A two-person amateur team fights in the 1.5 kg class and wants a small combat robot with forks for next season. It has to get under an opponent, hold it or tip it, and do damage while the opponent is held. Bouts are indoors, on a hard floor with dips at its seams, among dust, metal chips and heavy knocks. Between bouts the team has to change the battery with hand tools.

One robot is built. It is a middle-priced product: bought motors and electronics are fine, but nothing may need costly tooling. The maker is a small prototype shop. It can't print flexible plastics, and it keeps no carbon-fibre sheet.

The team already owns chargers for four-cell high-voltage lithium packs, so the robot has to run on one. Event rules ask that whatever cuts or strikes can be locked for carrying, that one removable plug cuts all drives, that a light shows when power is on, and that everything stops if the radio is lost.

| Target or limit | Value |
|---|---|
| Number built | 1 a year |
| Fighting mass, without carrying locks | at most 1,500 g |
| Carrying crate, inside, weapon parked | 310 × 310 × 125 mm |
| Opponent to hold and tip | 1.5 kg, taken as 15 N, possibly all on one side |
| One weapon stroke | 0.5 s or less |
| Ground speed | at least 4 m/s |
| Floor dips that the forks must follow | 5 mm |
| Length of a bout | 3 minutes |
| Supply | 15.2 V nominal |

## Design

**What a bout asks for**

Mass rules everything: any second motor or thicker plate has to be paid for within 1,500 g. The other hard cases are 15 N on one side of the holding device, a weapon that stalls against its target, and pushing with the opponent's weight on board. In that last case, 3 kg at a friction of 1 asks 3 × 9.81 / 2 = 14.7 N from each side's wheels.

**Hold first, then cut**

A plain hammer is simplest. With the 267 g that I expect for arm and blade, all at 118 mm, and an unthrottled 43 rad/s, it brings ½ × 0.267 × 0.118² × 43² = 3.4 J. A blade and rotor of 95 g, with their mass at about 20 mm radius, hold about 50 J at 16,000 rpm. So the hammer carries a spinning blade. A fixed spinner at the nose would throw away the opponent that the forks have just caught.

The arm parks to the rear and swings 170° over the top. Two horns, hinged in the nose, swing forward to pin the opponent. One central lifting arm would stand in the blade's way. The horns leave 55 mm between them, and the hammer's widest fittings take about 52.

**Forks that find the floor**

A fixed wedge would hang above every dip. Four separate forks of 3 mm wear steel turn freely on M3 screws and rest by their own weight. The pivot is 72.5 mm behind the tips, so 4.5° of droop takes them 5.6 mm below the floor. Slots in the printed mounts stop them both ways.

**One servo, two horns**

A servo for each horn would add about 60 g. One 35 kg·cm servo drives the right horn through a crank and link, and a 4 mm square steel shaft carries torque to the left. Laser-cut steel spines key onto this shaft, so the plastic horns don't carry its torque in a square hole.

The load's lever is longest at the end of the swing, 91 mm: 15 N × 0.091 = 1.36 N m, plus about 0.05 for the horns. There the linkage turns the servo's rated 1.7 N m, which I take as half its stall torque, into 1.4. That leaves no margin on the rating, though the peak is 2.8. In the shaft, 1.36 N m gives 1,360 / (0.208 × 4³) = 102 MPa. A servo stalled near rest against the left horn alone puts in 4 N m and 300 MPa, about the steel's yield in shear. That stays open: the shaft needs quenched and tempered 42CrMo4, with some 400 MPa in shear.

**Swinging the blade**

A 22 mm gearmotor lies across the body below the arm's pivot. Its 27:1 gearbox and a 12 to 38 tooth pair give 85.5:1. At 30% throttle that is 2,300 × 4.56 / 85.5 = 123 rpm, or 736°/s, so 170° takes about 0.23 s at speed. The drive gives 2 N m rated and 4.2 peak. Holding the arm level needs at most 0.267 × 9.81 × 0.118 = 0.31 N m; the rest accelerates it.

At the peak the teeth carry 4.2 / 0.019 = 221 N. By Lewis, module 1 teeth with a 4 mm face see 221 / (4 × 1 × 0.245) = 226 MPa in bending, and this 42CrMo4 yields at about 700, but the motor's shaft shouldn't carry it alone. The pinion's free end therefore runs in an acetal steady.

The arm is two 4 mm plates, 28 mm apart, on a 6 mm shoulder screw held in both uprights. Brass bushes run on the screw. Even the whole 4.2 N m, put on the plates where they are about 19.5 mm deep, gives 4,200 / (2 × 4 × 19.5² / 6) = 8 MPa, of the laminate's 100 or so. Impact is the real threat, not this load. Rubber pads catch the arm at both ends, and at the front one the tooth clears the floor by 6 mm.

**Wheels that lean to sink their motors**

An upright 112 mm wheel puts its motor's axis 56 mm up, above a deck of 37.5. Leaning the wheel 20° slopes the motor down into the body, until its inner end is centred 23 mm above the floor. The tread is a cone that lies flat on the floor. The price is some scrub, since its radius runs from 56 to 46.7 mm.

Each 24 mm gearmotor is rated at 0.8 N m. The pushing case needs 14.7 × 0.0514 = 0.76 N m. That leaves 5% before belt and scrub losses, so heating in a long push must be worked out. At 900 rpm the mean radius of 51.4 mm gives 4.8 m/s.

Two more gearmotors for the front wheels would add 143 g, so a belt drives each of them. A 4 mm round belt accepts the 20° between the axles, which a toothed belt wouldn't. The pulleys' ratio, 27.5 to 11, matches the wheels' 51.4 to 20.5.

**What one robot allows in the shop**

Body halves, horns, mounts and brackets are printed in PETG, and wheels and drum in ABS. The lid, decks and arm plates are routed from phenolic laminate. Forks, spines and blade are laser cut from wear steel. Drive hubs and bushes are turned, and the steel gear and pinion are turned and hobbed. These need only drawings, programs and standard cutters. The tyres are the exception: they are cured rubber, which a simple cup and plug can form.

The body splits down the middle. That opens the joint face for the servo's screws and the steady's dovetail. Aluminium standoffs tie prints and plates together. Each top plate runs back under its drive bracket, so that it holds the top of the fork mount when the horns press down.

**Power and moving wires**

The 660 mAh pack feeds a 30 A fused link, a screw switch and four speed controllers. Their limits add up to 15 + 4.5 + 4 + 4 A, and the regulator draws 2.2: 29.7 A in all. The blade motor's three wires hang in a free U below and behind the pivot. A stroke winds about 40 mm of them into a groove in the drum.

**Building it and opening it**

The arm motor, pinion and steady go into the left half, and the servo into the right. The halves are joined, then the base plate comes up with the electronics wired on it. Drive motors and battery follow, then the arm, horns, top plates, brackets, forks, wheels and belts. To change the battery, swing the arm forward and take out four screws; the lid lifts straight off. A side bay takes longer, because its drive bracket comes off first.

**Against the brief**

- **Mass:** to be tested. I estimate 1,495 to 1,499 g with wire and solder, so it must be weighed before each event.
- **Crate:** met, at about 281 × 277 × 110 mm.
- **Hold and tip 1.5 kg:** to be tested, as the servo has no margin at full swing: shorten the swing, or fit a stronger servo and shaft. An opponent lifted ahead of the forks also tips the robot forward, until its fork mounts touch the floor; its grip there is still to be calculated.
- **Stroke:** to be tested. 0.27 s is left for starting and braking.
- **Speed:** met, 4.8 m/s.
- **Floor dips:** 5.6 mm as drawn, but 0.1 mm of print error at a stop moves the tip 1 mm, so each slot must be measured and filed to suit.
- **Dust, chips and knocks:** not shown. Chips can fall in beside the blade motor's wires, so the boards need an insulating coat. Blows on horns and arm plates need a sum, then a trial.
- **Bout:** to be tested. Three minutes allow an average of 0.66 × 60 / 3 = 13.2 A.
- **Supply:** 15.2 V nominal, but a full pack gives 4 × 4.35 = 17.4 V, above the motors' 16 V. The makers must clear motors and controllers for it, or others be chosen.
- **Event rules:** locks, plug and light are met, with two lock pins, the fused link and a lamp. Stopping on a lost radio is to be tested: the receiver has a failsafe, but it must be set.
- **Number and price:** one can be built without costly tooling; not costed.

The weak spots are mostly the shop's limits. PETG and phenolic laminate are brittle under hard hits, so spare horns and arm plates are wise. The arm's strokes are timed without a sensor, and its motor bears 15 A only in short bursts, so its stall cut-off must be set and tried.

design.py (build123d, millimetres) builds the pieces and their assembly, and ends with product, the parts list, where each made piece names the folder of its shop programs. Its other words: bodies: what moves as one, the first standing still; joins: how the copies of a body hold; joints: a tree, each at 0 in the pose drawn; stops: copies that meet at the end of a range; loops: pins that close a linkage; couples: gears, screws, belts and cables; rolls: how it runs on the floor; cables: drawn only; order: each copy with the way it comes from, and how far; show: about six seconds of the product at work; along: threaded on before the wire is fixed; beside: lies by the product; yearly: how many are made in a year; spec: the ratings, loads, sizes and flows of such a product; drives: what moves each axis; tools: tool points with their payload. Part 1 of 3:

FILE: design.py
"""A 1.5 kg combat robot with a front-hinged lifter, a hammer-saw and cambered rear wheels."""

from functools import cache
from math import acos, atan2, cos, degrees, hypot, radians, sin, tan

from build123d import *


# x runs across, y to the rear, z up. Side outlines are (y, z), plan outlines (x, y); a third number is a corner's radius.
LEFT, RIGHT = SIDES = (-1, 1)
ADD, CUT = Mode.ADD, Mode.SUBTRACT


def polar(centre, length, angle):
    return centre[0] + length * cos(radians(angle)), centre[1] + length * sin(radians(angle))


# Fits
M2_CLEAR, M3_CLEAR, M3_SINK = 2.4, 3.4, 6.72
PRINT_GAP = 0.3
BOND = 0.05  # play of a glued seat
KEYED, CLAMP_PLAY = 0.02, 0.15  # on the lifter shaft: the spines' broached squares, and the clamps' laser-cut ones before they are tightened
STANDOFF_AF, INSERT_D, INSERT_L, NUT_AF, NUT_H = 5, 4, 5, 8, 6.2

# Chassis
FLOOR, DECK, PLATE_T = 8, 36, 1.5
BASE_T = PLATE_T
TOP = DECK + PLATE_T
NOSE_X, UPRIGHT_X, NOSE_R = 26.5, 20, 11
TROUGH_Z, RAMP_END, PIT_Y, PIT_Z = 32, 19.5, 38, 27.5
BAY_X, WALL_X, AXLE_BOSS_X = 84, 86.5, 89
LEDGE_X, JOG_X, LEDGE_Y = 82.5, 49, 39.5  # inner faces of the walls that carry the nose to the front axles
FRONT_Y, TAB_X, TAB_Y = 25, 52.5, 36
BEAM_Y, SILL_Z = (19.5, 31.7), 26  # the beam from the nose to each side bay, under the horn
CROSS_Y, REAR_Y, BULKHEAD_Y, CRADLE_X = 89, 140, (103, 106), 32
ARCH_Y, ARCH_Z, DUCT_Z = (80.5, 90.5), 23, 25.5  # the wires' way from bay to bay, open to the base plate
NOTCH_X, NOTCH_Y = 7.5, -1.5
KEY, KEY_R, KEY_Z, KEY_PROUD = (0, 23), 6.5, 28, 0.6
GUARD_R, UPRIGHT_R, NUT_BOSS_R, NUT_BOSS_X = 20.5, 10, 9, 34
MOUNT_POSTS = [(59.5, 30.5), (78.5, 30.5)]
BRACKET_POSTS = [(36.5, 95), (75.5, 95), (36.5, 132.5), (75.5, 135)]
POST_R = 4.5
FRONT_PLATE_SCREWS = [(-x, y) for x, y in MOUNT_POSTS] + MOUNT_POSTS[1:]  # the right inner post, beside the link, has none
LID_X, LID_Y, LID_POST, LID_INSERT = 29.5, 96.5, (25, 100.5), (25, 136.2)
POSTS = [*MOUNT_POSTS, *BRACKET_POSTS, LID_POST]
BRACKET_Y = (96, 134)
PLATE_BACK, PLATE_CORNER = 101, 7  # each top plate runs on under its drive bracket, whose two front screws pass through it: so it ties the top of the fork mount back

# Lifter
LIFT, LIFT_RANGE, SHAFT_TILT = (2, 19), 113, 28
SHAFT, SHAFT_LEAD, TUBE_D, TUBE_WALL, TUBE_SEAT = 4, 1.2, 10, 0.5, 10.1
HORN_IN, HORN_OUT, HORN_R = 27.5, 43.5, 10.5
SPINE_X, SPINE_T, SPINE_R = 34, 3, 6.5
SPINE_SCREW, LINK_PIN, SPINE_TIP, LOBE_R = (24.5, 36), (34, 46), (46, 60), 4.3
CLAMP_X, CLAMP_T, CLAMP_SCREW, CLAMP_TAIL, CLAMP_HALF, CLAMP_SLIT = SPINE_X + SPINE_T, 6, 6, 10.5, 5, 1.2
SHAFT_END = CLAMP_X + CLAMP_T + SHAFT_LEAD / 2
SERVO, SERVO_SIZE, SERVO_NOSE = (42, 18.5), (38, 40, 20), 10  # standard servo, holes 48 x 10
SERVO_X, SERVO_TAB_T, SERVO_TAB_L = 0.5, 2.5, 54
SERVO_SEAT_X = NOSE_X + SERVO_TAB_T
SERVO_MID = SERVO[0] - SERVO_NOSE + SERVO_SIZE[1] / 2
SERVO_HOLES = [(SERVO_MID + a, SERVO[1] + b) for a in (-24, 24) for b in (-5, 5)]
CRANK_L, CRANK_ANGLE, CRANK_X, CRANK_T, CRANK_HOLE = 41.5, 32, 43.5, 3, 3.1
KNEE_L, KNEE_LAG = 25, 35  # the crank is bent back, so that it reaches over the fork mount
CRANK_PIN, KNEE = polar(SERVO, CRANK_L, CRANK_ANGLE), polar(SERVO, KNEE_L, CRANK_ANGLE - KNEE_LAG)
LINK_IN, LINK_OUT, LINK_EYE_X = 40, 50.5, (37.5, 41.5)
LINK_SWING = 100  # against the horn, over the lifter's range

# Forks
FORK, FORK_X, FORK_T, FORK_R = (3, 26), (55.5, 80.5), 3, 7.5
FORK_RANGE = [-4.5, 25.5]
LUG, LUG_R, SLOT_W, SLOT_FLOOR, SLOT_BACK = (4, 27.5), 9.2, 4.6, 16.8, 12.5
MOUNT_IN, MOUNT_OUT, WEDGE_X, MOUNT_BACK, TOE_Y = 44, 98.5, 111, 21.5, -12.5
FORK_NUT_X, FORK_NUT_L = sum(FORK_X) / 2, 10
FORK_HEAD_X = (47.5, 93.5)
FORK_WINDOW, FORK_WASHER_D, FORK_WASHER_T = 4.2, 7, 0.5

# Hammer arm and blade
PIVOT, HUB = (67, 49), (183, 69.5)
ARM_RANGE = 170  # from pad to pad; at the front one the tooth clears the floor by 6
ARM_IN, ARM_T, ARM_R, TIP_R, ARM_BACK, ARM_BELLY = 14, 4, 14, 12.5, 61.5, 42
ARM_OUT = ARM_IN + ARM_T
STOP_L, STOP_W, STOP_T, STOP_REACH, STOP_X = 14, 7, 3, 30, UPRIGHT_X - PRINT_GAP  # rubber pads that the right arm plate lands on
# Weapon locks. For carrying and arming, one pin goes through the left upright, arm plate and drum, and one through that plate and the blade; they come out last, and lie by the robot
LOCK_D, LOCK_L, LOCK_HEAD_R, LOCK_HOLE, ARM_LOCK, BLADE_LOCK = 4, 25, 3, 4.1, (91, 46), polar((0, 0), 21.5, 210)
MODULE, GEAR_TEETH, PINION_TEETH, SHIFT, BACKLASH, GEAR_T = 1, 38, 12, 0.3, 0.08, 4
PINION = (PIVOT[0] - 15, PIVOT[1] - 20)
PINION_X, PINION_BOSS, PINION_FACE, PINION_L, PINION_BOSS_D = -19.5, 5.5, 5, 17, 10
JOURNAL_D, STEADY_BORE, STEADY_T, STEADY_R = 9.92, 10, 8, 7.5  # the pinion's free end runs in a block
GEAR_WINDOW_D, GEAR_WINDOW_PCR = 5, 11  # lightening holes between the gear's screws, covered by arm plate and drum
DRUM_R, DRUM_PCR, DRUM_END = 14.5, 8.5, 121
DRUM_HOLES = [polar(PIVOT, DRUM_PCR, a) for a in range(0, 360, 60)]
ARM_POSTS = [(97, 51), (114, 53)]
AXLE_D, BUSH_D, BUSH_L, BUSH_FLANGE_D, BUSH_FLANGE_T = 6, 8, 7, 10, 1.8
BUSH_SEAT, GEAR_BORE = BUSH_D - BOND, BUSH_D
PIVOT_L = 55
PIVOT_END = PIVOT_L - NOSE_X
ROTOR_D, ROTOR_X, BLADE_T, BLADE_PCR, TOOTH = 29, (-12.5, 10.5), 4, 18.5, (-21.5, 37)
SPIGOT_D, SPIGOT_L, TORQUE_PIN_D, TORQUE_PIN, OUTLET_R, OUTLET_ANGLE = BUSH_D, 3.7, 3, polar((0, 0), 8.5, 212), 14.4, 208  # of the hub motor
SLEEVE_D, SLEEVE_BORE, SLEEVE_FLANGE_D, SLEEVE_FLANGE_T = 8, 5.2, 12, 1
COUNTERWEIGHT = [polar((0, 0), r, a) for r, a in ((28, 2), (30.5, 285), (32.7, 215))]  # balances the tooth
BLADE_HOLES = [polar((0, 0), BLADE_PCR, a) for a in (80, 114, 260, 294)]
CAP_R, CAP_T, CAP_RIM, SMALL_CAP_T = 14.5, 6, 3.5, 5
TIE, TIE_SPAN = (157.5, 56.5), 8.5
SKID_SCREWS, SKID_X = [(172, 32), (185, 35), (180.5, 22)], (7.5, 21)
ARM_MOTOR = dict(d=22, gearbox=24, length=40, shaft_d=6, shaft_l=20)
ARM_MOTOR_X, ARM_PILOT_L, MOTOR_PCR, SHAFT_FLAT = -25, 4, 9, 0.5
MOTOR_HOLES = [polar((0, 0), MOTOR_PCR, a) for a in range(45, 360, 90)]

# Wheels. Rear-wheel heights are measured along its axis from the tyre's outer edge.
CAMBER, REAR_R, REAR_W, REAR_TYRE_T = 20, 56, 25.5, 2
REAR = (118, 115, REAR_R * cos(radians(CAMBER)))
REAR_IN_R = REAR_R - REAR_W * tan(radians(CAMBER))
DISH_WALL, DISH_FLOOR, DISH_BOSS_R, DISH_BOSS_TOP, FINS, LIP_H, REAR_LIP_H = 2, 2.5, 15, -17, 5, 1.4, 2.3
PULLEY_IN, PULLEY_WEB, REAR_BELT, REAR_PITCH_R = -33.5, 2, -29.8, 27.5
DRIVE_HUB_D, DRIVE_HUB_L = 22, 7.5
WHEEL_HOLES = [polar((0, 0), 8, a) for a in (30, 150, 270)]
DRIVE_MOTOR = dict(d=24, gearbox=25, length=46.5, shaft_d=6, shaft_l=26)  # four M2 on an 18 circle; the shaft is cut down from 38
DRIVE_FACE, MOTOR_PLATE_T, MOTOR_PLATE_HALF, DRIVE_LIP = -40, 2, 16, PULLEY_IN - 1
BRACKET_Z = TOP + PRINT_GAP  # clear of the deck, so that its screws squeeze the gearbox
EAR_R, EAR_SEAT, EAR_TOP = 5.75, 41, 42.4
FRONT_R, FRONT_TYRE_T, FRONT_TYRE_X = 20.5, 3, (98.3, 118.3)
FRONT = (44, FRONT_R)
FRONT_SEAT_X, FRONT_HEAD_X, FRONT_BELT, FRONT_PITCH_R, BELT_D = AXLE_BOSS_X + 1, 110, 94, 11, 4
FRONT_AXLE_L, AXLE_THREAD, AXLE_TIP_HOLE, AXLE_BOSS_R = 30, 9.5, 5.1, 7.5
FRONT_NUT_X = FRONT_HEAD_X - FRONT_AXLE_L
FRONT_FLANGE_R, END_PLAY = FRONT_PITCH_R + 2.3, 0.2
FRONT_HUB_X = (FRONT_SEAT_X + 0.4, FRONT_HEAD_X - END_PLAY - BUSH_FLANGE_T)

# Electrics
MAIN_D, BLADE_D, FEED_D, LEAD_D, SIGNAL_D = 2.8, 2.3, 1.8, 1.3, 1.1  # silicone wire of 16, 18 and 20 AWG; servo lead of 22 and 26 AWG
BATTERY, BATTERY_Y, PAD_T = (58, 24, 26), 120, 3
BATTERY_FRONT, BATTERY_BACK = BATTERY_Y - BATTERY[1] / 2, BATTERY_Y + BATTERY[1] / 2 + PRINT_GAP
SWITCH_KEY, LAMP, SWITCH_TOP, SWITCH_FACE = (74.5, 63), (75, 73.5), 31.5, 69
SWITCH_SCREWS = [(70.5, 25.5), (76, 28.5)]
SOCKET, SOCKET_Z, SOCKET_PITCH, SOCKET_T, SOCKET_BODY = (-73, 76), 27, 20.5, 2, (5.6, 3.1, 9)  # in the left bay, behind the horn
SOCKET_HOLES, SOCKET_PILOT, SOCKET_DEEP = [(SOCKET[0], SOCKET[1] + k * SOCKET_PITCH / 2) for k in SIDES], 1.8, 7
BOARD_AT, BOARD_SIZE, BOARD_PLUG = (-7, 89), (20, 26), (-4, 6.5)
PLUG_GRIP = 0.02  # the grip of a plug's sprung pins, drawn on its shell
XT30, MR30, JR = (10.2, 5.2), (11.4, 5), (7.6, 2.4)  # mouths of the battery, motor and servo plugs
ESC_AT = {"left drive": (-55, 89.5, 180), "right drive": (55, 89.5, 0), "arm": (-41, 73.5, 180), "blade": (62, 74, 180)}  # x, y, turn
ESC_PLUG_X, RECEIVER_AT, HEADER_Y, HEADER_PITCH, REGULATOR_AT = 9.5, (59.5, 53), 7, 2.54, (-11, 58)
CHANNELS = [HEADER_PITCH * (k - 2.5) for k in range(6)]
LOOP_X, LOOP_Y, GRIP, GRIP_ANGLE = ARM_IN - 1.5 * BLADE_D - PRINT_GAP, (79, 96), (25, 90.5), 150  # the hub motor's service loop, and the slit that grips it


# Sketches and features that many pieces use
def rounded(points):
    with BuildSketch() as sketch:
        with BuildLine():
            Polyline(*[p[:2] for p in points], close=True)
        make_face()
        for u, v, r in (p for p in points if len(p) == 3):
            fillet(sketch.vertices().sort_by_distance((u, v, 0))[0], r)
    return sketch.sketch


def discs(centres, d):
    with BuildSketch() as sketch:
        with Locations(*centres):
            Circle(d / 2)
    return sketch.sketch


def hexagons(centres, across_flats, turn=0):
    with BuildSketch() as sketch:
        with Locations(*centres):
            RegularPolygon(across_flats / 2, 6, major_radius=False, rotation=turn)
    return sketch.sketch


def square(centre, size, turn=0):
    with BuildSketch() as sketch:
        with Locations(centre):
            Rectangle(size, size, rotation=turn)
    return sketch.sketch


def lever(a, ra, b, rb):
    """Two circles and the tangents between them."""
    way, spread = degrees(atan2(b[1] - a[1], b[0] - a[0])), degrees(acos((ra - rb) / hypot(b[0] - a[0], b[1] - a[1])))
    with BuildSketch() as sketch:
        with BuildLine():
            near = ThreePointArc(polar(a, ra, way + spread), polar(a, ra, way + 180), polar(a, ra, way - spread))
            far = ThreePointArc(polar(b, rb, way - spread), polar(b, rb, way), polar(b, rb, way + spread))
            Line(near @ 1, far @ 0)
            Line(far @ 1, near @ 0)
        make_face()
    return sketch.sketch


def on_side(side, points):
    return [(side * p[0], *p[1:]) for p in points]


def prism(plane, sketch, a, b, mode=ADD):
    extrude(plane.offset(min(a, b)) * sketch, abs(b - a), dir=plane.z_dir, mode=mode)


def across(sketch, x0, x1, mode=ADD):
    prism(Plane.YZ, sketch, x0, x1, mode)


def upward(sketch, z0, z1, mode=ADD):
    prism(Plane.XY, sketch, z0, z1, mode)


def block(x0, x1, y0, y1, z0, z1, mode=ADD):
    upward(rounded([(x0, y0), (x1, y0), (x1, y1), (x0, y1)]), z0, z1, mode)


def turned(points, mode=ADD):
    """Revolves an (r, z) outline about Z."""
    revolve(Plane.XZ * rounded(points), Axis.Z, mode=mode)


def countersinks(centres, top, up=1):
    """Cuts seats for M3 countersunk heads into the face at z = top."""
    r, deep = M3_SINK / 2, (M3_SINK - M3_CLEAR) / 2
    with Locations(*[Location((*p, top), (90 - 90 * up, 0, 0)) for p in centres]):
        Cone(r - deep, r, deep, align=(Align.CENTER, Align.CENTER, Align.MAX), mode=CUT)


def post_pockets(centres, top, turn=0):
    """Cuts the pockets that key hexagon standoffs, with a lead-in at the top."""
    upward(hexagons(centres, STANDOFF_AF + PRINT_GAP, turn), FLOOR, top, CUT)
    with Locations(*[(*p, top) for p in centres]):
        Cone(STANDOFF_AF / 2, STANDOFF_AF / 2 + 0.8, 0.8, align=(Align.CENTER, Align.CENTER, Align.MAX), mode=CUT)


def swung(point, centre, angle):
    return polar(centre, hypot(point[0] - centre[0], point[1] - centre[1]), degrees(atan2(point[1] - centre[1], point[0] - centre[0])) + angle)


def rear_plane(side):
    """Z along the rear wheel's axis, outward; Y up the wheel."""
    return Plane((side * REAR[0], *REAR[1:]), x_dir=(0, side, 0), z_dir=(side * cos(radians(CAMBER)), 0, sin(radians(CAMBER))))


def shaft_plane(x):
    """Across the lifter shaft, with X and Y along its flats."""
    return Plane((x, *LIFT), x_dir=(0, cos(radians(SHAFT_TILT)), sin(radians(SHAFT_TILT))), z_dir=(1, 0, 0))


def motor_plate_outline(gap=0):
    half, low, high = MOTOR_PLATE_HALF + gap, -12 - gap, 14 + gap
    return rounded([(-half, low), (half, low), (half, 1 + gap), (7 + gap, high), (-7 - gap, high), (-half, 1 + gap)])


def motor_seat(side):
    """Cuts the room of a drive gearmotor: gearbox seat, 2 mm round the bell, the plate's slot and the hub's recess."""
    plane, gearbox_end = rear_plane(side), DRIVE_FACE - DRIVE_MOTOR["gearbox"]
    prism(plane, discs([(0, 0)], DRIVE_MOTOR["d"]), gearbox_end, DRIVE_FACE + 12, CUT)
    prism(plane, discs([(0, 0)], DRIVE_MOTOR["d"] + 3), DRIVE_FACE - DRIVE_MOTOR["length"] - 2, gearbox_end, CUT)
    prism(plane, motor_plate_outline(0.1), DRIVE_FACE - 0.1, DRIVE_FACE + MOTOR_PLATE_T + 0.1, CUT)


def steady_outline(gap=0):
    """The dovetailed block in which the pinion's free end runs."""
    (y, z), r = PINION, STEADY_R + gap
    with BuildSketch() as outline:
        with BuildLine():
            crown = ThreePointArc(polar(PINION, r, 20), (y, z + r), polar(PINION, r, 160))
            Polyline(crown @ 1, (y - 11.5 - 1.5 * gap, z - 9 - gap), (y + 11.5 + 1.5 * gap, z - 9 - gap), crown @ 0)
        make_face()
    return outline.sketch


def chassis_half(side):
    """What the two halves have in common."""
    s, (beam_front, beam_back), (corner, *plate_end) = side, BEAM_Y, plate_rear(PRINT_GAP)
    post_x, (front_post_y, rear_post_y) = BRACKET_POSTS[0][0] + POST_R + 0.5, (y for _, y in BRACKET_POSTS[::2])
    with BuildPart() as half:
        # nose, trough and upright
        across(discs([LIFT], 2 * NOSE_R), 0, s * NOSE_X)
        across(rounded([(LIFT[0], FLOOR), (CROSS_Y, FLOOR), (CROSS_Y, TROUGH_Z), (RAMP_END, TROUGH_Z), polar(LIFT, NOSE_R, 99)]), 0, s * NOSE_X)
        upward(rounded([(-NOTCH_X, -12), (NOTCH_X, -12), (NOTCH_X, NOTCH_Y, 4), (-NOTCH_X, NOTCH_Y, 4)]), FLOOR - 1, TROUGH_Z, CUT)
        fillet([e for e in half.edges() if 0.1 < abs(e.center().X) < NOTCH_X + 0.1 and e.center().Y < LIFT[0] and e.geom_type != GeomType.LINE], 1.5)
        across(lever(LIFT, NOSE_R, PIVOT, UPRIGHT_R), s * UPRIGHT_X, s * NOSE_X)
        across(rounded([(RAMP_END, FLOOR), (CROSS_Y, FLOOR), (CROSS_Y, DECK), (CROSS_Y - 4, DECK), polar(PIVOT, UPRIGHT_R, 38), (RAMP_END, TROUGH_Z)]), s * UPRIGHT_X, s * NOSE_X)
        across(discs([LIFT], TUBE_SEAT), 0, s * NOSE_X, CUT)
        # side bay and rear section
        upward(rounded(on_side(s, [(NOSE_X, FRONT_Y), (TAB_X, FRONT_Y), (TAB_X, TAB_Y), (BAY_X, TAB_Y), (BAY_X, 31), (WALL_X, 31), (AXLE_BOSS_X, 35), (AXLE_BOSS_X, 54), (WALL_X, 58),
                                   (WALL_X, REAR_Y, 8), (0, REAR_Y), (0, CROSS_Y - 3), (NOSE_X, CROSS_Y - 3)])), FLOOR, DECK)
        upward(rounded(on_side(s, [(WALL_X, TAB_Y), (corner[0], TAB_Y), corner, *plate_end, (LID_X + PRINT_GAP, REAR_Y), (WALL_X, REAR_Y, 8)])), DECK, TOP)  # rim round the top plate
        prism(Plane.XZ, rounded(on_side(s, [(WALL_X, DECK), (AXLE_BOSS_X + 1, DECK), (AXLE_BOSS_X + 1, DECK - 3.5)])), -60, -30, CUT)
        upward(rounded(on_side(s, [(NOSE_X, beam_back), (JOG_X, beam_back), (JOG_X, LEDGE_Y), (LEDGE_X, LEDGE_Y), (LEDGE_X, ARCH_Y[1]), (70.5, ARCH_Y[1], 3), (70.5, 100), (62, 100), (62, REAR_Y - 4.5),
                                   (post_x, REAR_Y - 4.5), (post_x, rear_post_y - 4.2), (CRADLE_X, rear_post_y - 4.2), (CRADLE_X, front_post_y + 6), (post_x, front_post_y + 6, 2),
                                   (post_x, ARCH_Y[1], 3), (NOSE_X, ARCH_Y[1])])), FLOOR, TOP, CUT)
        # beam under the horn, and the way in for the horn along its shaft
        across(rounded([(FRONT_Y, FLOOR), (beam_front, FLOOR), (beam_front, 21), (24, SILL_Z), (FRONT_Y, SILL_Z)]), s * NOSE_X, s * HORN_OUT)
        block(s * NOSE_X, s * JOG_X, FRONT_Y, beam_back, SILL_Z, DECK, CUT)
        across(rounded([(FRONT_Y, SILL_Z + 2), (beam_back, DECK), (FRONT_Y, DECK)]), s * JOG_X, s * TAB_X, CUT)
        # battery box, tied to the upright by a wall and to the base plate by a standoff; centre bay; arch
        block(0, s * (BATTERY[0] / 2 + PRINT_GAP), BULKHEAD_Y[1], BATTERY_BACK, FLOOR, DECK, CUT)
        block(s * LID_X - s, s * CRADLE_X, BULKHEAD_Y[0], BATTERY_BACK - 5, 32, TOP, CUT)
        block(0, s * UPRIGHT_X, CROSS_Y, BULKHEAD_Y[0], FLOOR, DECK, CUT)
        block(0, s * UPRIGHT_X, CROSS_Y - 3, CROSS_Y, FLOOR, DUCT_Z, CUT)
        across(rounded([(ARCH_Y[0], FLOOR), (ARCH_Y[1], FLOOR), (ARCH_Y[1], ARCH_Z, 3), (ARCH_Y[0], ARCH_Z, 3)]), 0, s * NOSE_X, CUT)
        # drive gearmotor's cradle, with a lip outside its plate
        heel = rear_plane(RIGHT).from_local_coords((0, -15, DRIVE_LIP))
        lip = [(BAY_X, heel.Z - heel.X + BAY_X), (heel.X, heel.Z), (heel.X - (TOP - heel.Z) * tan(radians(CAMBER)), TOP), (BAY_X, TOP)]
        prism(Plane.XZ, rounded(on_side(s, lip)), -BRACKET_Y[1], -BRACKET_Y[0])
        motor_seat(s)
        prism(rear_plane(s), rounded([(-12, 0), (12, 0), (12, 20), (-12, 20)]), DRIVE_FACE - DRIVE_MOTOR["gearbox"], DRIVE_FACE, CUT)
        # pockets from below, in the nose and under the cradle
        upward(rounded(on_side(s, [(7, 11, 2), (23.5, 11, 2), (23.5, 22.5, 2), (7, 22.5, 2)])), FLOOR, 25, CUT)
        prism(Plane.XZ, rounded(on_side(s, [(64.5, FLOOR), (83, FLOOR), (83, 22.5), (78.5, 22.5), (64.5, 17.5)])), -129, -102, CUT)
        post_pockets(on_side(s, BRACKET_POSTS[2:]), TOP)
        post_pockets(on_side(s, [*BRACKET_POSTS[:2], LID_POST]), DECK)
        upward(discs(on_side(s, [LID_INSERT]), INSERT_D), DECK - INSERT_L - 1.5, DECK, CUT)
        # front axle: the boss carries its shoulder and its tip, and the nut drops into a slot between them
        (y, z), nut_back, flat = FRONT, FRONT_NUT_X - NUT_H - PRINT_GAP, (NUT_AF + PRINT_GAP) / 2
        across(rounded([(TAB_Y, FLOOR), (y + AXLE_BOSS_R, FLOOR), (y + AXLE_BOSS_R, z + AXLE_BOSS_R, 4), (TAB_Y, z + AXLE_BOSS_R)]), s * (FRONT_NUT_X - AXLE_THREAD), s * LEDGE_X)
        across(discs([FRONT], BUSH_FLANGE_D), s * AXLE_BOSS_X, s * FRONT_SEAT_X)
        across(discs([FRONT], AXLE_TIP_HOLE), s * (FRONT_NUT_X - AXLE_THREAD), s * FRONT_NUT_X, CUT)
        across(discs([FRONT], AXLE_D), s * FRONT_NUT_X, s * FRONT_SEAT_X, CUT)
        across(hexagons([FRONT], 2 * flat, 30), s * nut_back, s * FRONT_NUT_X, CUT)
        block(s * nut_back, s * FRONT_NUT_X, y - flat, y + flat, z, DECK, CUT)
    return half.part


def make_right_chassis():
    servo_back, tab_front, tab_back = SERVO_MID + SERVO_SIZE[1] / 2 + PRINT_GAP, *(SERVO_MID + k * (SERVO_TAB_L / 2 + PRINT_GAP) for k in SIDES)
    roof, post_end = SERVO[1] + SERVO_SIZE[2] / 2 + PRINT_GAP, SERVO_SEAT_X + INSERT_L + 1.5
    with BuildPart() as half:
        add(chassis_half(RIGHT))
        across(discs([PIVOT], 2 * NUT_BOSS_R), NOSE_X, NUT_BOSS_X)
        across(discs([PIVOT], AXLE_D + 0.1), UPRIGHT_X, PIVOT_END, CUT)
        across(hexagons([PIVOT], NUT_AF + PRINT_GAP, 30), PIVOT_END, NUT_BOSS_X, CUT)
        # seats of the hammer's two pads
        near, far = (swung((PIVOT[0] + STOP_REACH + k * (STOP_L / 2 + 0.5), ARM_BACK + STOP_T), PIVOT, ARM_RANGE) for k in SIDES)
        across(rounded([near, far, (far[0] - 4, TROUGH_Z), (near[0] + 4, TROUGH_Z)]), STOP_X - STOP_W - PRINT_GAP, UPRIGHT_X)
        block(STOP_X - STOP_L, STOP_X, REAR_Y - STOP_W, REAR_Y, DECK, ARM_BELLY - STOP_T)
        # servo bay: its tabs seat on two posts, and are screwed from the joint face
        block(NOSE_X, post_end, servo_back, ARCH_Y[0] + 0.5, FLOOR, TROUGH_Z)
        across(rounded([(FRONT_Y, SILL_Z), (BEAM_Y[1], SILL_Z), (BEAM_Y[1], 29), (27, 29)]), SERVO_SEAT_X, post_end)
        block(0, SERVO_SEAT_X, tab_front, tab_back, FLOOR, roof, CUT)
        block(0, UPRIGHT_X, tab_back, CROSS_Y - 3, FLOOR, roof, CUT)
        block(0, NOSE_X, tab_back, ARCH_Y[0] + 3, FLOOR, ARCH_Z, CUT)
        across(discs(SERVO_HOLES, INSERT_D), SERVO_SEAT_X, post_end, CUT)
        # the hub motor's loop hangs through the trough, and a slit grips its end; the battery's leads pass the bulkhead
        block(LOOP_X - 5, LOOP_X + 5, LOOP_Y[0] - 2, CROSS_Y, FLOOR, DECK, CUT)
        upward(lever(polar(GRIP, 9, GRIP_ANGLE), BLADE_D / 2, polar(GRIP, -9, GRIP_ANGLE), BLADE_D / 2), DECK - 3 * BLADE_D - 0.6, TOP + 4, CUT)
        block(3, 15, *BULKHEAD_Y, 29.5, DECK, CUT)
        # keys to the left half
        upward(discs([KEY], 2 * POST_R), FLOOR, KEY_Z)
        upward(discs([KEY], 2 * (KEY_R + PRINT_GAP)), KEY_Z, TROUGH_Z + 1, CUT)
        upward(hexagons([KEY], STANDOFF_AF + PRINT_GAP), FLOOR, KEY_Z, CUT)
        across(discs(SERVO_HOLES[:2], 5.5), -POST_R, POST_R, CUT)  # for the servo screws' key
        block(-4, 0, BATTERY_BACK + 2.2, REAR_Y - 2.2, FLOOR, DECK)
        across(discs(SWITCH_SCREWS, M2_CLEAR), LEDGE_X, WALL_X, CUT)
    return half.part


def make_left_chassis():
    (y, z), bore, pilot_end = PINION, ARM_MOTOR["d"] / 2 + 0.1, ARM_MOTOR_X - ARM_PILOT_L
    with BuildPart() as half:
        add(chassis_half(LEFT))
        # gear guard
        with BuildSketch(Plane.YZ.offset(-NOSE_X)):
            with Locations(PIVOT):
                Circle(GUARD_R)
        guard = extrude(amount=NOSE_X - UPRIGHT_X, mode=Mode.PRIVATE)
        add(guard.solid().chamfer(4, None, guard.faces().sort_by(Axis.X)[0].edges()))
        across(rounded([(36, 44), (45.5, 50.8, 12), polar(PIVOT, GUARD_R - 0.1, 152), PIVOT]), 2 - NOSE_X, -UPRIGHT_X)
        across(rounded([(PIVOT[0], DECK), (LID_Y - PRINT_GAP, DECK), (LID_Y - PRINT_GAP, ARM_LOCK[1] + 6, 5), (PIVOT[0], ARM_LOCK[1] + 6)]), -NOSE_X, -UPRIGHT_X)  # the arm lock's lug
        across(discs([ARM_LOCK], LOCK_HOLE), -NOSE_X, -UPRIGHT_X, CUT)
        across(discs([PIVOT], AXLE_D + 0.1), -NOSE_X, -UPRIGHT_X, CUT)
        across(discs([(39.5, 40)], 3), -NOSE_X, -UPRIGHT_X, CUT)
        # gear pit, and the rooms under it
        block(-UPRIGHT_X, -2, PIT_Y, CROSS_Y - 3, PIT_Z, TROUGH_Z, CUT)
        block(-UPRIGHT_X, -STEADY_T, y - 9.5, y + 9.5, z - 10, PIT_Z, CUT)
        across(steady_outline(0.1), -STEADY_T, 0, CUT)
        block(-UPRIGHT_X, -2, BEAM_Y[1], CROSS_Y - 3, FLOOR, z - 12.5, CUT)
        block(-UPRIGHT_X, 0, y + 14, CROSS_Y - 3, FLOOR, DUCT_Z, CUT)
        # the arm gearmotor comes up between two cheeks, and slides into a pilot ring on the bulkhead
        block(-41, -NOSE_X, y - 14, y + 14, FLOOR, DECK)
        across(discs([PINION], 2 * bore + 5.6), pilot_end, -NOSE_X)
        across(discs([PINION], 2 * bore), -41, ARM_MOTOR_X, CUT)
        block(-41, pilot_end, y - bore, y + bore, FLOOR, z, CUT)
        slot = ARM_MOTOR["shaft_d"] / 2 + PRINT_GAP
        across(lever(PINION, slot, (y, FLOOR), slot), pilot_end, -STEADY_T, CUT)
        holes = [(y + u, z + v) for u, v in MOTOR_HOLES]
        across(discs(holes, M2_CLEAR), ARM_MOTOR_X, -UPRIGHT_X, CUT)
        across(discs(holes, 4.2), ARM_MOTOR_X + 3, -UPRIGHT_X, CUT)
        # two buttresses carry the safety link's socket
        block(-LEDGE_X, SOCKET[0] + 3.4, SOCKET[1] - 14.5, ARCH_Y[1] + 4, FLOOR, SOCKET_Z)
        block(-LEDGE_X, SOCKET[0] + 3.4, *(SOCKET[1] + k * (SOCKET_BODY[0] + 0.2) for k in SIDES), FLOOR, SOCKET_Z, CUT)
        post_pockets(on_side(LEFT, BRACKET_POSTS[1:2]), DECK)
        upward(discs(SOCKET_HOLES, SOCKET_PILOT), SOCKET_Z - SOCKET_DEEP, SOCKET_Z, CUT)
        # keys to the right half
        upward(discs([KEY], 2 * KEY_R), KEY_Z, TROUGH_Z)
        upward(discs([KEY], 2 * (POST_R + PRINT_GAP)), FLOOR, KEY_Z, CUT)
        upward(discs([KEY], M3_CLEAR), KEY_Z, TROUGH_Z, CUT)
        countersinks([KEY], TROUGH_Z + KEY_PROUD)
        block(-4 - PRINT_GAP, 0, BATTERY_BACK + 2, REAR_Y - 2, FLOOR, DECK, CUT)
    return half.part


def make_pinion_steady():
    with BuildPart() as steady:
        upward(steady_outline(), 0, STEADY_T)
        upward(discs([PINION], STEADY_BORE), 0, STEADY_T, CUT)
    return steady.part


def make_stop_pad():
    with BuildPart() as pad:
        with BuildSketch():
            RectangleRounded(STOP_W, STOP_L, 1)
        extrude(amount=STOP_T)
    return pad.part


def plate_front(gap=0):
    """The two front ears of a top plate, from the inner edge round to the outer."""
    front = FRONT_Y + 0.5 - gap
    return [(TAB_X + 1 - gap, front, 5), (64, front, 4), (67, front + 3, 4), (71, front + 3, 4), (74, front, 4), (BAY_X - 0.5 + gap, front, 5)]


def plate_rear(gap=0):
    """The rear end of a top plate, from the outer edge to the inner; the cut corner clears the motor plate's slot."""
    outer, back = BAY_X - 0.5 + gap, PLATE_BACK + gap
    return [(outer, back - PLATE_CORNER), (outer - PLATE_CORNER, back), (LID_X + PRINT_GAP, back)]


def make_right_top_plate():
    with BuildPart() as plate:
        upward(rounded([*plate_front(), *plate_rear(), (LID_X + PRINT_GAP, 85, 0.8), (TAB_X + 1, 85, 4)]), 0, PLATE_T)
        upward(discs(MOUNT_POSTS + BRACKET_POSTS[:2], M3_CLEAR), 0, PLATE_T, CUT)
        upward(discs([SWITCH_KEY, LAMP], 4), 0, PLATE_T, CUT)
    return plate.part


def make_left_top_plate():
    inner, window = LID_X + PRINT_GAP, [PINION[0] + k * (ARM_MOTOR["d"] / 2) for k in SIDES]
    bell_end, (x, y) = ARM_MOTOR["length"] - ARM_MOTOR_X + 2.5, SOCKET
    with BuildPart() as plate:
        upward(rounded(on_side(LEFT, [*plate_front(), *plate_rear(), (inner, window[1], 2), (bell_end, window[1], 3), (bell_end, window[0], 3),
                                      (45, window[0], 2), (45, 35, 2), (TAB_X + 1, 35, 2)])), 0, PLATE_T)
        upward(discs(on_side(LEFT, MOUNT_POSTS + BRACKET_POSTS[:2]), M3_CLEAR), 0, PLATE_T, CUT)
        upward(rounded([(x - 7, y - 9, 5), (x + 11, y - 9, 5), (x + 11, y + 9, 5), (x - 7, y + 9, 5)]), 0, PLATE_T, CUT)  # round the safety link
    return plate.part


def make_base_plate():
    half = [(25, 10, 4), (25, FRONT_Y, 2), (BAY_X, FRONT_Y, 5), (BAY_X + 2, 40, 5), (BAY_X + 2, REAR_Y, 8)]
    with BuildPart() as plate:
        upward(rounded(half + on_side(LEFT, half)[::-1]), 0, BASE_T)
        upward(discs([KEY, *POSTS, *on_side(LEFT, POSTS)], M3_CLEAR), 0, BASE_T, CUT)
        for s in SIDES:  # lightened under the chassis's rear corners
            upward(rounded(on_side(s, [(64, 102, 4), (82, 102, 4), (82, 129, 4), (64, 129, 4)])), 0, BASE_T, CUT)
    return plate.part


def make_battery_lid():  # lifts straight off, with the arm swung forward
    (left, right), notch_y = (STOP_X - STOP_L - PRINT_GAP, STOP_X + PRINT_GAP), REAR_Y - STOP_W - 1
    with BuildPart() as lid:
        upward(rounded([(-LID_X, LID_Y, 3), (-STOP_X + 2, LID_Y, 2), (-STOP_X + 2, CROSS_Y - 1.5, 2), (LOOP_X - 6, CROSS_Y - 1.5, 2), (LOOP_X - 6, LID_Y + 1, 2), (LID_X, LID_Y + 1, 2), (LID_X, REAR_Y, 3),
                        (right, REAR_Y, 1), (right, notch_y, 1.8), (left, notch_y, 1.8), (left, REAR_Y, 1), (-LID_X, REAR_Y, 3)]), 0, PLATE_T)
        upward(discs([p for s in SIDES for p in on_side(s, [LID_POST, LID_INSERT])], M3_CLEAR), 0, PLATE_T, CUT)
    return lid.part


def make_battery_pad():  # one under the lid and one on the bulkhead
    with BuildPart() as pad:
        with BuildSketch():
            RectangleRounded(52, 20, 2)
        extrude(amount=PAD_T)
    return pad.part


def make_motor_plate():
    with BuildPart() as plate:
        upward(motor_plate_outline(), 0, MOTOR_PLATE_T)
        upward(discs([(0, 0)], 8), 0, MOTOR_PLATE_T, CUT)
        upward(discs(MOTOR_HOLES, M2_CLEAR), 0, MOTOR_PLATE_T, CUT)
    return plate.part


# Forks
def make_fork():
    with BuildPart() as fork:
        with BuildSketch() as outline:
            with BuildLine():
                back = ThreePointArc((-68.5, 1.5), (-40, 15), (-8, 38.7))
                top = Line(back @ 1, (9, 35.5))
                tail = Line(top @ 1, polar(FORK, FORK_R, 8))
                eye = ThreePointArc(tail @ 1, polar(FORK, FORK_R, -30), polar(FORK, FORK_R, -80))
                heel = Line(eye @ 1, (-4, 17))
                belly = ThreePointArc(heel @ 1, (-20, 8.3), (-39, 3.8))
                Polyline(belly @ 1, (-66, 0), (-69.5, 0), back @ 0)
            make_face()
            fillet(outline.vertices().sort_by(Axis.Y)[-1], 4)
        extrude(amount=FORK_T)
        with BuildSketch() as window:
            with BuildLine():
                upper = ThreePointArc((-47.5, 6.3), (-27, 17.5), (-8.5, 32))
                rear = Line(upper @ 1, (-4.5, 21))
                ThreePointArc(rear @ 1, (-25, 10), upper @ 0)
            make_face()
            fillet(window.vertices(), 1.5)
        extrude(amount=FORK_T, mode=CUT)
        upward(discs([FORK], 3.3), 0, FORK_T, CUT)
    return fork.part


def lug_outline(inset=0):
    with BuildSketch() as lug:
        with BuildLine():
            crown = ThreePointArc(polar(LUG, LUG_R - inset, 228), polar(LUG, LUG_R - inset, 155), polar(LUG, LUG_R - inset, 85))
            Polyline(crown @ 1, (15, 35.5 - inset), (15, FLOOR), (TOE_Y + inset, FLOOR), (TOE_Y + inset, FLOOR + 1.5 - inset / 3), crown @ 0)
        make_face()
        fillet(lug.vertices().sort_by_distance(crown @ 0)[0], 2.5 + inset)
    return lug.sketch


@cache
def make_right_fork_mount():
    edges, bevel = [MOUNT_IN, *(x + k * SLOT_W / 2 for x in FORK_X for k in SIDES), MOUNT_OUT], 1.6
    with BuildPart() as mount:
        for x0, x1 in zip(edges[::2], edges[1::2]):
            loft([Plane.YZ.offset(x) * lug_outline(inset) for x, inset in ((x0, bevel), (x0 + bevel, 0), (x1 - bevel, 0), (x1, bevel))], ruled=True)
        # back bar; its floor stops the forks' droop, its face their rise
        across(rounded([(-2, FLOOR), (MOUNT_BACK, FLOOR), (MOUNT_BACK, TOP), (14, TOP), (SLOT_BACK, 35.5), (SLOT_BACK, SLOT_FLOOR), (-2, SLOT_FLOOR)]), MOUNT_IN, MOUNT_OUT - 1)
        for x in FORK_X:
            upward(rounded([(x - 4.4, SLOT_BACK - 0.5), (x + 4.4, SLOT_BACK - 0.5), (x + 2, 15.5), (x - 2, 15.5)]), 34.5, TOP, CUT)
        upward(rounded([(MOUNT_IN, MOUNT_BACK), (88, MOUNT_BACK), (85, 26), (BAY_X - PRINT_GAP, 30.5), (BAY_X - PRINT_GAP, TAB_Y - PRINT_GAP), (TAB_X + PRINT_GAP, TAB_Y - PRINT_GAP),
                        (TAB_X + PRINT_GAP, FRONT_Y - PRINT_GAP), (MOUNT_IN, FRONT_Y - PRINT_GAP)]), FLOOR, TOP)
        upward(rounded([*plate_front(PRINT_GAP), (BAY_X - 0.5 + PRINT_GAP, TAB_Y + 9), (TAB_X + 1 - PRINT_GAP, TAB_Y + 9)]), DECK, TOP, CUT)
        block(TAB_X, BAY_X + 1, MOUNT_POSTS[0][1] - 2, TAB_Y, DECK, TOP, CUT)
        # wedge that shields the front wheel
        loft([Plane.XY.offset(FLOOR) * rounded([(95, -11), (MOUNT_OUT, -8.5), (WEDGE_X, 19), (WEDGE_X, MOUNT_BACK), (95, MOUNT_BACK)]),
              Plane.XY.offset(TOP) * rounded([(95, 15), (MOUNT_OUT - 1, 15.5), (100, 19), (100, MOUNT_BACK), (95, MOUNT_BACK)])], ruled=True)
        post_pockets(MOUNT_POSTS, DECK, 30)
        for x0, x1 in zip(edges[::2], edges[1::2]):  # each lug is hollowed from below
            across(rounded([(-6, FLOOR), (MOUNT_BACK - 3, FLOOR), (MOUNT_BACK - 3, 19, 2), (0, 19, 2)]), x0 + 2.4, x1 - 2.4, CUT)
        # cups that catch the washers in line with the pivot
        with BuildSketch(mode=Mode.PRIVATE) as cup:
            with Locations(FORK):
                Circle(FORK_WASHER_D / 2 + 1.8)
                Circle(FORK_WASHER_D / 2 + 0.15, mode=CUT)
                Rectangle(2 * FORK_WASHER_D, FORK_WASHER_D, align=(Align.CENTER, Align.MIN), mode=CUT)
        for x in FORK_X:
            for k in SIDES:
                across(cup.sketch, x + k * SLOT_W / 2, x + k * (SLOT_W / 2 - FORK_WASHER_T))
        # pivot: two screws meet in a hexagon nut that slides in from behind
        across(discs([FORK], M3_CLEAR), MOUNT_IN, WEDGE_X, CUT)
        across(discs([FORK], 6.4), MOUNT_IN, FORK_HEAD_X[0], CUT)
        across(lever(FORK, 4.5, (9.5, 26), 6.2), FORK_HEAD_X[1], WEDGE_X, CUT)
        flat = (STANDOFF_AF + PRINT_GAP) / 2
        across(rounded([(FORK[0] - 3.1, FORK[1]), (FORK[0] - 1.55, FORK[1] - flat), (TAB_Y, FORK[1] - flat), (TAB_Y, FORK[1] + flat), (FORK[0] - 1.55, FORK[1] + flat)]),
               FORK_NUT_X - FORK_NUT_L / 2 - 0.15, FORK_NUT_X + FORK_NUT_L / 2 + 0.15, CUT)
        half = FORK_WINDOW / 2
        flared = [(half, FORK[0] - 1), (half, FORK[0] - 5), (half + 2.5, FORK[0] - 10)]
        upward(rounded([(FORK_NUT_X + k * x, y) for k in SIDES for x, y in flared[::k]]), FORK[1] - 3, FORK[1] + 6, CUT)
    return mount.part


def make_left_fork_mount():
    with BuildPart() as mount:
        add(mirror(make_right_fork_mount(), Plane.YZ, mode=Mode.PRIVATE))
    return mount.part


# Lifter
def clamp_outline(gap=0, head=0):
    with BuildSketch() as outline:
        Circle(SPINE_R + gap)
        add(rounded([(0, -CLAMP_HALF - gap), (CLAMP_TAIL + gap, -CLAMP_HALF - gap, 1), (CLAMP_TAIL + gap, CLAMP_HALF + gap + head, 1), (0, CLAMP_HALF + gap + head)]))
        add(rounded([(CLAMP_SCREW - 3.3, CLAMP_HALF + gap + head), (CLAMP_TAIL, CLAMP_HALF + gap + head), (CLAMP_TAIL, 12), (CLAMP_SCREW - 3.3, 12)]), mode=CUT)
    return outline.sketch

@cache
def horn():
    """The right horn before the link's pocket is cut."""
    crest, elbow, back = (52.5, 73), (78, 77.5), 92
    with BuildPart() as arm:
        with BuildSketch(Plane.YZ.offset(HORN_IN)):
            with BuildLine():
                root = ThreePointArc(polar(LIFT, HORN_R, -45), polar(LIFT, HORN_R, 230), polar(LIFT, HORN_R, 144))
                Polyline(root @ 1, (4.5, 40.5), crest, elbow, (back, 77.5), (back - 1, 73), (80, 67), (55, 60), (40, 48), (28.5, 33), root @ 0)
            make_face()
        extrude(amount=HORN_OUT - HORN_IN)
        chamfer(arm.faces().sort_by(Axis.X)[0].edges(), 0.8)
        # wing
        wing = [(36, [(42, 61.8), (43.4, 61.2), (43.6, 59), (43.4, 56.5), (42, 56)]), (crest[0] + 1, [(42, 73.1), (52, 68), (53, 65), (51.5, 60.5), (42, 59.5)]),
                (elbow[0], [(42, 77.4), (51.5, 75.5), (52.3, 72.5), (51.5, 69), (42, 66.6)]), (back - 1, [(42, 77.4), (51.5, 77.4), (52, 76), (51.5, 74), (42, 73.2)])]
        loft([Plane.XZ.offset(-y) * rounded(points) for y, points in wing], ruled=True)
        # hook, by level: height, inner and outer x, front and back y
        hook = [(74.5, HORN_IN + 0.2, 51.2, 74, back - 1), (77.8, HORN_IN + 0.2, 51.4, 79, back + 0.5), (81.5, 28.2, 50.8, 81.5, back + 0.5), (87, 30.4, 50.4, 81, 89), (95.5, 34.2, 51, 77.8, 84), (107, 39.2, 52.2, 76.8, 78.4)]
        levels = [Plane.XY.offset(z) * rounded([(x0, y0 + min(3, (y1 - y0) / 2)), (x0 + 2, y0), (x1, y0), (x1, y1), (x0 + 1, y1)]) for z, x0, x1, y0, y1 in hook]
        loft(levels[:4])
        loft(levels[3:], ruled=True)
        prism(Plane.XZ, rounded([(36, 103.5), (54, 106.8), (54, 110), (36, 110)]), -back, -70, CUT)
        # shaft, the spine's slot and the clamp's pocket
        prism(shaft_plane(0), square((0, 0), SHAFT + PRINT_GAP), HORN_IN, HORN_OUT, CUT)
        slot = (SPINE_X - 0.2, SPINE_X + SPINE_T + 0.2)
        across(lever(LIFT, SPINE_R + PRINT_GAP, LINK_PIN, 4.5 + PRINT_GAP), *slot, CUT)
        across(lever(LINK_PIN, 4.5 + PRINT_GAP, SPINE_TIP, 3 + PRINT_GAP), *slot, CUT)
        first, last = polar(LIFT, SPINE_R + PRINT_GAP, 225), polar(SPINE_TIP, 3 + PRINT_GAP, 45)
        across(rounded([first, LINK_PIN, last, polar(last, 25, -45), polar(first, 25, -45)]), *slot, CUT)
        prism(shaft_plane(0), clamp_outline(PRINT_GAP, 3.2), CLAMP_X - 0.2, HORN_OUT + 1, CUT)
        key_way = shaft_plane(CLAMP_X + CLAMP_T / 2)
        prism(Plane(key_way.from_local_coords((CLAMP_SCREW, 0, 0)), z_dir=key_way.y_dir), discs([(0, 0)], 4), -CLAMP_HALF - 2, 20, CUT)
        across(discs([SPINE_SCREW], M3_CLEAR), SPINE_X - 2.5, HORN_OUT, CUT)
        across(discs([SPINE_SCREW], 6.2), SPINE_X + 5, HORN_OUT, CUT)
    return arm.part


def make_right_horn():
    with BuildSketch() as pocket:
        add(discs([LINK_PIN], 11))
        add(rounded([polar(LINK_PIN, 5.5, 100), (50, 55), (50, 20), (19, 20), (23.5, 33), polar(LINK_PIN, 5.5, 160)]))
        add(discs([SPINE_SCREW], 2 * LOBE_R), mode=CUT)
    with BuildPart() as arm:
        add(horn())
        across(pocket.sketch, SPINE_X + SPINE_T, HORN_OUT + 2, CUT)
        across(discs([LINK_PIN], M3_CLEAR), HORN_IN, SPINE_X, CUT)
        across(discs([LINK_PIN], 6.2), HORN_IN, SPINE_X - 3, CUT)
    return arm.part


def make_left_horn():
    with BuildPart() as arm:
        add(mirror(horn(), Plane.YZ, mode=Mode.PRIVATE))
    return arm.part


def make_spine():
    with BuildPart() as spine:
        upward(lever(LIFT, SPINE_R, LINK_PIN, 4.5), 0, SPINE_T)
        upward(lever(LINK_PIN, 4.49, SPINE_TIP, 3), 0, SPINE_T)
        upward(square(LIFT, SHAFT + KEYED, SHAFT_TILT), 0, SPINE_T, CUT)
        upward(lever(polar(LIFT, 10.5, 40), 2.8, polar(LIFT, 21.5, 40), 2.3), 0, SPINE_T, CUT)
        upward(discs([SPINE_SCREW, LINK_PIN], 3), 0, SPINE_T, CUT)
    return spine.part


def clamp_blank():
    with BuildSketch() as blank:
        add(clamp_outline())
        Rectangle(SHAFT + CLAMP_PLAY, SHAFT + CLAMP_PLAY, mode=CUT)
        Rectangle(CLAMP_TAIL + 1, CLAMP_SLIT, align=(Align.MIN, Align.CENTER), mode=CUT)
    return blank.sketch


def make_shaft_clamp():
    with BuildPart() as clamp:
        upward(clamp_blank(), 0, CLAMP_T)
        prism(Plane.XZ, discs([(CLAMP_SCREW, CLAMP_T / 2)], M3_CLEAR), -SPINE_R, 0, CUT)
        prism(Plane.XZ, discs([(CLAMP_SCREW, CLAMP_T / 2)], 3), 0, SPINE_R, CUT)
    return clamp.part


SHAFT_CONE = (SHAFT / 2 - 0.3, SHAFT / 2 - 0.3 + SHAFT_LEAD)  # radii of the lead-in at each end


def make_lifter_shaft():  # 4 x 4 cold-drawn key steel
    (small, large), end = SHAFT_CONE, SHAFT_END
    with BuildPart() as shaft:
        Box(SHAFT, SHAFT, 2 * end)
        turned([(0, -end), (small, -end), (large, SHAFT_LEAD - end), (large, end - SHAFT_LEAD), (small, end), (0, end)], Mode.INTERSECT)
    return shaft.part


def make_bush_tube():
    with BuildPart() as tube:
        Cylinder(TUBE_D / 2, 2 * NOSE_X)
        Hole(TUBE_D / 2 - TUBE_WALL)
    return tube.part


def make_bung():
    r = (TUBE_D - PRINT_GAP) / 2 - TUBE_WALL
    with BuildPart() as bung:
        turned([(0, 0), (6.5, 0), (6.5, 0.8), (r, 0.8), (r, 14.5), (r - 0.5, 15), (0, 15)])
        upward(square((0, 0), SHAFT + 0.2), 0, 15, CUT)
    return bung.part


def make_link():
    knee = 47
    with BuildPart() as link:
        across(lever(LINK_PIN, 4.2, CRANK_PIN, 4), LINK_EYE_X[0], LINK_OUT)
        across(rounded([polar(LINK_PIN, 4.2, 90), (knee, 50.4), polar(CRANK_PIN, 4, 80), polar(CRANK_PIN, 4, 265), (knee, 39.5), polar(LINK_PIN, 4.2, 260)]), LINK_EYE_X[0], LINK_OUT)
        upward(rounded([(LINK_EYE_X[0], 25), (LINK_EYE_X[1], 25), (LINK_EYE_X[1], 38.5), (LINK_OUT, knee), (LINK_OUT, 90), (LINK_IN, 90), (LINK_IN, knee), (LINK_EYE_X[0], 41)]), 30, 55, Mode.INTERSECT)
        middle, half = CRANK_X + CRANK_T / 2, CRANK_T / 2 + PRINT_GAP
        upward(lever((middle, knee + 5), half, (middle, 90), half), 30, 55, CUT)
        across(discs([swung(SPINE_SCREW, LINK_PIN, LINK_SWING)], 2 * LOBE_R + 1), LINK_EYE_X[0], HORN_OUT + PRINT_GAP, CUT)  # clears the horn's lobe
        across(discs([LINK_PIN, CRANK_PIN], 3.3), LINK_EYE_X[0], LINK_OUT, CUT)
    return link.part


def make_crank_plate():  # lengthens the servo's own arm
    with BuildPart() as plate:
        upward(lever(SERVO, 5.5, KNEE, 4), 0, CRANK_T)
        upward(lever(KNEE, 4, CRANK_PIN, 3.5), 0, CRANK_T)
        upward(discs([SERVO, KNEE], CRANK_HOLE), 0, CRANK_T, CUT)
        upward(discs([CRANK_PIN], 3), 0, CRANK_T, CUT)
    return plate.part


# Hammer arm
def gear_outline(teeth, shift):
    """Involute teeth of 20 degrees, the first along X."""
    pitch, pressure = MODULE * teeth / 2, radians(20)
    base, root, tip = pitch * cos(pressure), pitch + MODULE * (shift - 1.25), pitch + MODULE * (shift + 1)
    involute = lambda r: degrees(tan(a := acos(min(base / r, 1))) - a)
    at_base = 90 / teeth + degrees((MODULE * shift * tan(pressure) - BACKLASH / 2) / pitch) + involute(pitch)
    start = max(base, root + 0.3)
    flank = [(r, at_base - involute(r)) for r in (start + (tip - start) * k / 4 for k in range(5))]
    foot = flank[0][1] + degrees(0.2 / root)
    with BuildSketch() as outline:
        with BuildLine():
            for turn in (360 * k / teeth for k in range(teeth)):
                up, down = ([polar((0, 0), r, turn + k * a) for r, a in flank] for k in SIDES)
                Line(polar((0, 0), root, turn - foot), up[0])
                Spline(*up)
                RadiusArc(up[-1], down[-1], -tip)
                Spline(*down[::-1])
                Line(down[0], polar((0, 0), root, turn + foot))
                RadiusArc(polar((0, 0), root, turn + foot), polar((0, 0), root, turn + 360 / teeth - foot), -root)
        make_face()
    return outline.sketch


MESH = degrees(atan2(PINION[1] - PIVOT[1], PINION[0] - PIVOT[0]))
GEAR_HOLES = [polar((0, 0), DRUM_PCR, a - MESH) for a in range(0, 360, 60)]
GEAR_WINDOWS = [polar((0, 0), GEAR_WINDOW_PCR, a - MESH) for a in range(30, 360, 60)]
PINION_TURN = MESH + 180 + 180 / PINION_TEETH


def make_arm_gear():
    with BuildPart() as gear:
        upward(gear_outline(GEAR_TEETH, -SHIFT), 0, GEAR_T)
        upward(discs([(0, 0)], GEAR_BORE), 0, GEAR_T, CUT)
        upward(discs(GEAR_HOLES, 3), 0, GEAR_T, CUT)
        upward(discs(GEAR_WINDOWS, GEAR_WINDOW_D), 0, GEAR_T, CUT)
    return gear.part


PINION_FLAT = ARM_MOTOR["shaft_d"] / 2 - SHAFT_FLAT + 0.01


def make_pinion():
    """Its D bore takes the torque from the shaft's flat; the set screw only keeps its place."""
    teeth_end = PINION_BOSS + PINION_FACE
    with BuildSketch() as bore:
        Circle(ARM_MOTOR["shaft_d"] / 2)
        with Locations((PINION_FLAT, 0)):
            Rectangle(PINION_BOSS_D, PINION_BOSS_D, align=(Align.MIN, Align.CENTER), mode=CUT)
    with BuildPart() as pinion:
        upward(discs([(0, 0)], PINION_BOSS_D), 0, PINION_BOSS)
        upward(gear_outline(PINION_TEETH, SHIFT), PINION_BOSS, teeth_end)
        turned([(0, teeth_end), (JOURNAL_D / 2, teeth_end), (JOURNAL_D / 2, PINION_L - 0.5), (JOURNAL_D / 2 - 0.5, PINION_L), (0, PINION_L)])
        upward(bore.sketch, 0, PINION_L, CUT)
        across(discs([(0, PINION_BOSS / 2)], 3), 0, PINION_BOSS_D, CUT)
    return pinion.part


def at_hub(point):
    return HUB[0] + point[0], HUB[1] + point[1]


def arm_plate(spur):
    """The beam from pivot to hub; spur lists further corners below the hub."""
    with BuildPart() as plate:
        upward(discs([PIVOT], 2 * ARM_R), 0, ARM_T)
        upward(discs([HUB], 2 * TIP_R), 0, ARM_T)
        upward(rounded([polar(PIVOT, ARM_R, 83), (84, ARM_BACK, 40), (126, ARM_BACK, 20), polar(HUB, TIP_R, 111), HUB, *spur, (130, ARM_BELLY, 30), (86, 39, 30), polar(PIVOT, ARM_R, 282)]), 0, ARM_T)
        upward(discs([PIVOT], BUSH_D), 0, ARM_T, CUT)
        upward(discs([HUB], SPIGOT_D), 0, ARM_T, CUT)
        upward(discs(ARM_POSTS + DRUM_HOLES[::2], M3_CLEAR), 0, ARM_T, CUT)
    return plate.part


def make_left_arm_plate():
    with BuildPart() as plate:
        add(arm_plate([polar(HUB, TIP_R, 287)]))
        upward(discs(DRUM_HOLES[1::2], M3_CLEAR), 0, ARM_T, CUT)
        countersinks(DRUM_HOLES[1::2] + ARM_POSTS, 0, -1)
        upward(discs([ARM_LOCK, at_hub(BLADE_LOCK)], LOCK_HOLE), 0, ARM_T, CUT)
    return plate.part


def make_right_arm_plate():
    with BuildPart() as plate:
        add(arm_plate([polar(HUB, TIP_R, -10), (190, 36, 20), (185, 16.5, 4), (175, 17.5, 4), (155, ARM_BELLY, 10)]))
        upward(rounded([(160, 50.5, 2.2), (182.5, 54, 2.2), (177.5, 38.5, 2.2), (168, 38.5, 2.2)]), 0, ARM_T, CUT)
        countersinks(DRUM_HOLES[::2] + ARM_POSTS, ARM_T)
        upward(discs(SKID_SCREWS, M3_CLEAR), 0, ARM_T, CUT)
        upward(discs([at_hub(TORQUE_PIN)], TORQUE_PIN_D), 0, ARM_T, CUT)
        upward(discs([(TIE[0], TIE[1] + k * TIE_SPAN / 2) for k in SIDES], TORQUE_PIN_D), 0, ARM_T, CUT)
    return plate.part


def make_drum():
    lead_x = LOOP_X - 1.5 * BLADE_D - PRINT_GAP
    with BuildPart() as drum:
        across(rounded([(PIVOT[0] + 8, 39.5), (DRUM_END, 42, 1), (DRUM_END, 58, 1), (PIVOT[0] + 8, 54)]), -ARM_IN, ARM_IN)
        across(discs([PIVOT], 2 * DRUM_R), -ARM_IN, ARM_IN)
        across(rounded([polar(PIVOT, 16, 212.5), polar(PIVOT, 16, 277.5), polar(PIVOT, 20, 245)]), -ARM_IN, ARM_IN, CUT)  # flat over the pinion
        across(discs([PIVOT], MODULE * (GEAR_TEETH + 4)), -ARM_IN, GEAR_T - ARM_IN, CUT)
        across(discs([PIVOT], BUSH_D + PRINT_GAP), -ARM_IN, ARM_IN, CUT)
        across(discs(DRUM_HOLES[::2], M3_CLEAR), -ARM_IN, ARM_IN, CUT)
        across(discs(DRUM_HOLES[1::2], M3_CLEAR), -ARM_IN, GEAR_T + 2 - ARM_IN, CUT)  # room for the gear screws' tips
        across(discs([ARM_LOCK], LOCK_HOLE + PRINT_GAP), -ARM_IN, LOCK_L - NOSE_X + 1, CUT)
        across(hexagons(ARM_POSTS, STANDOFF_AF + PRINT_GAP), -ARM_IN, ARM_IN, CUT)
        across(discs([(105.5, 49)], 9), -ARM_IN, lead_x - 2, CUT)  # for lightness
        # channel for the hub motor's wires, and the groove that they wind into as the arm strikes
        with BuildSketch(Plane.YZ.offset(lead_x)):
            with BuildLine():
                groove = ThreePointArc(*(polar(PIVOT, DRUM_R - BLADE_D, a) for a in (250, 275, 300)))
                bend = ThreePointArc(groove @ 1, (80, 43), (90, 45.8))
                lip = Polyline(bend @ 1, (DRUM_END, 47.5), (DRUM_END, 44.5), (92, 43), (87, 42), (83, 38), (78, 30), polar(PIVOT, DRUM_R + 3, 255), polar(PIVOT, DRUM_R, 222))
                Line(lip @ 1, groove @ 0)
            make_face()
        extrude(amount=ARM_IN - lead_x, dir=(1, 0, 0), mode=CUT)
    return drum.part


def make_bush():
    bore, seat = AXLE_D / 2, BUSH_SEAT / 2
    with BuildPart() as bush:
        turned([(bore, -BUSH_L), (seat - 0.4, -BUSH_L), (seat, 0.4 - BUSH_L), (seat, 0), (BUSH_FLANGE_D / 2, 0), (BUSH_FLANGE_D / 2, BUSH_FLANGE_T), (bore, BUSH_FLANGE_T)])
    return bush.part


def make_blade():
    with BuildPart() as blade:
        with BuildSketch():
            with BuildLine():
                land = ThreePointArc(TOOTH, (-13.5, 39.3), (-6, 39.9))
                heel = ThreePointArc(land @ 1, (-1.8, 39.1), (1.8, 36.7))
                back = Line(heel @ 1, COUNTERWEIGHT[0])
                weight = ThreePointArc(*COUNTERWEIGHT)
                front = Line(weight @ 1, (-14.5, 23))
                ThreePointArc(front @ 1, (-15.8, 31.5), land @ 0)
            make_face()
        extrude(amount=BLADE_T)
        upward(discs([(0, 0)], ROTOR_D + 0.2), 0, BLADE_T, CUT)
        upward(discs([(-4, 28)], 8), 0, BLADE_T, CUT)
        upward(discs(BLADE_HOLES, M3_CLEAR), 0, BLADE_T, CUT)
        upward(discs([BLADE_LOCK], LOCK_HOLE), 0, BLADE_T, CUT)
    return blade.part


def sleeve_seat(centre):
    """Cuts a cap for the sleeve that takes the hub screw's pull past it."""
    upward(discs([centre], SLEEVE_D + 0.2), 0, CAP_T, CUT)
    upward(discs([centre], SLEEVE_FLANGE_D + PRINT_GAP), 0, SLEEVE_FLANGE_T, CUT)
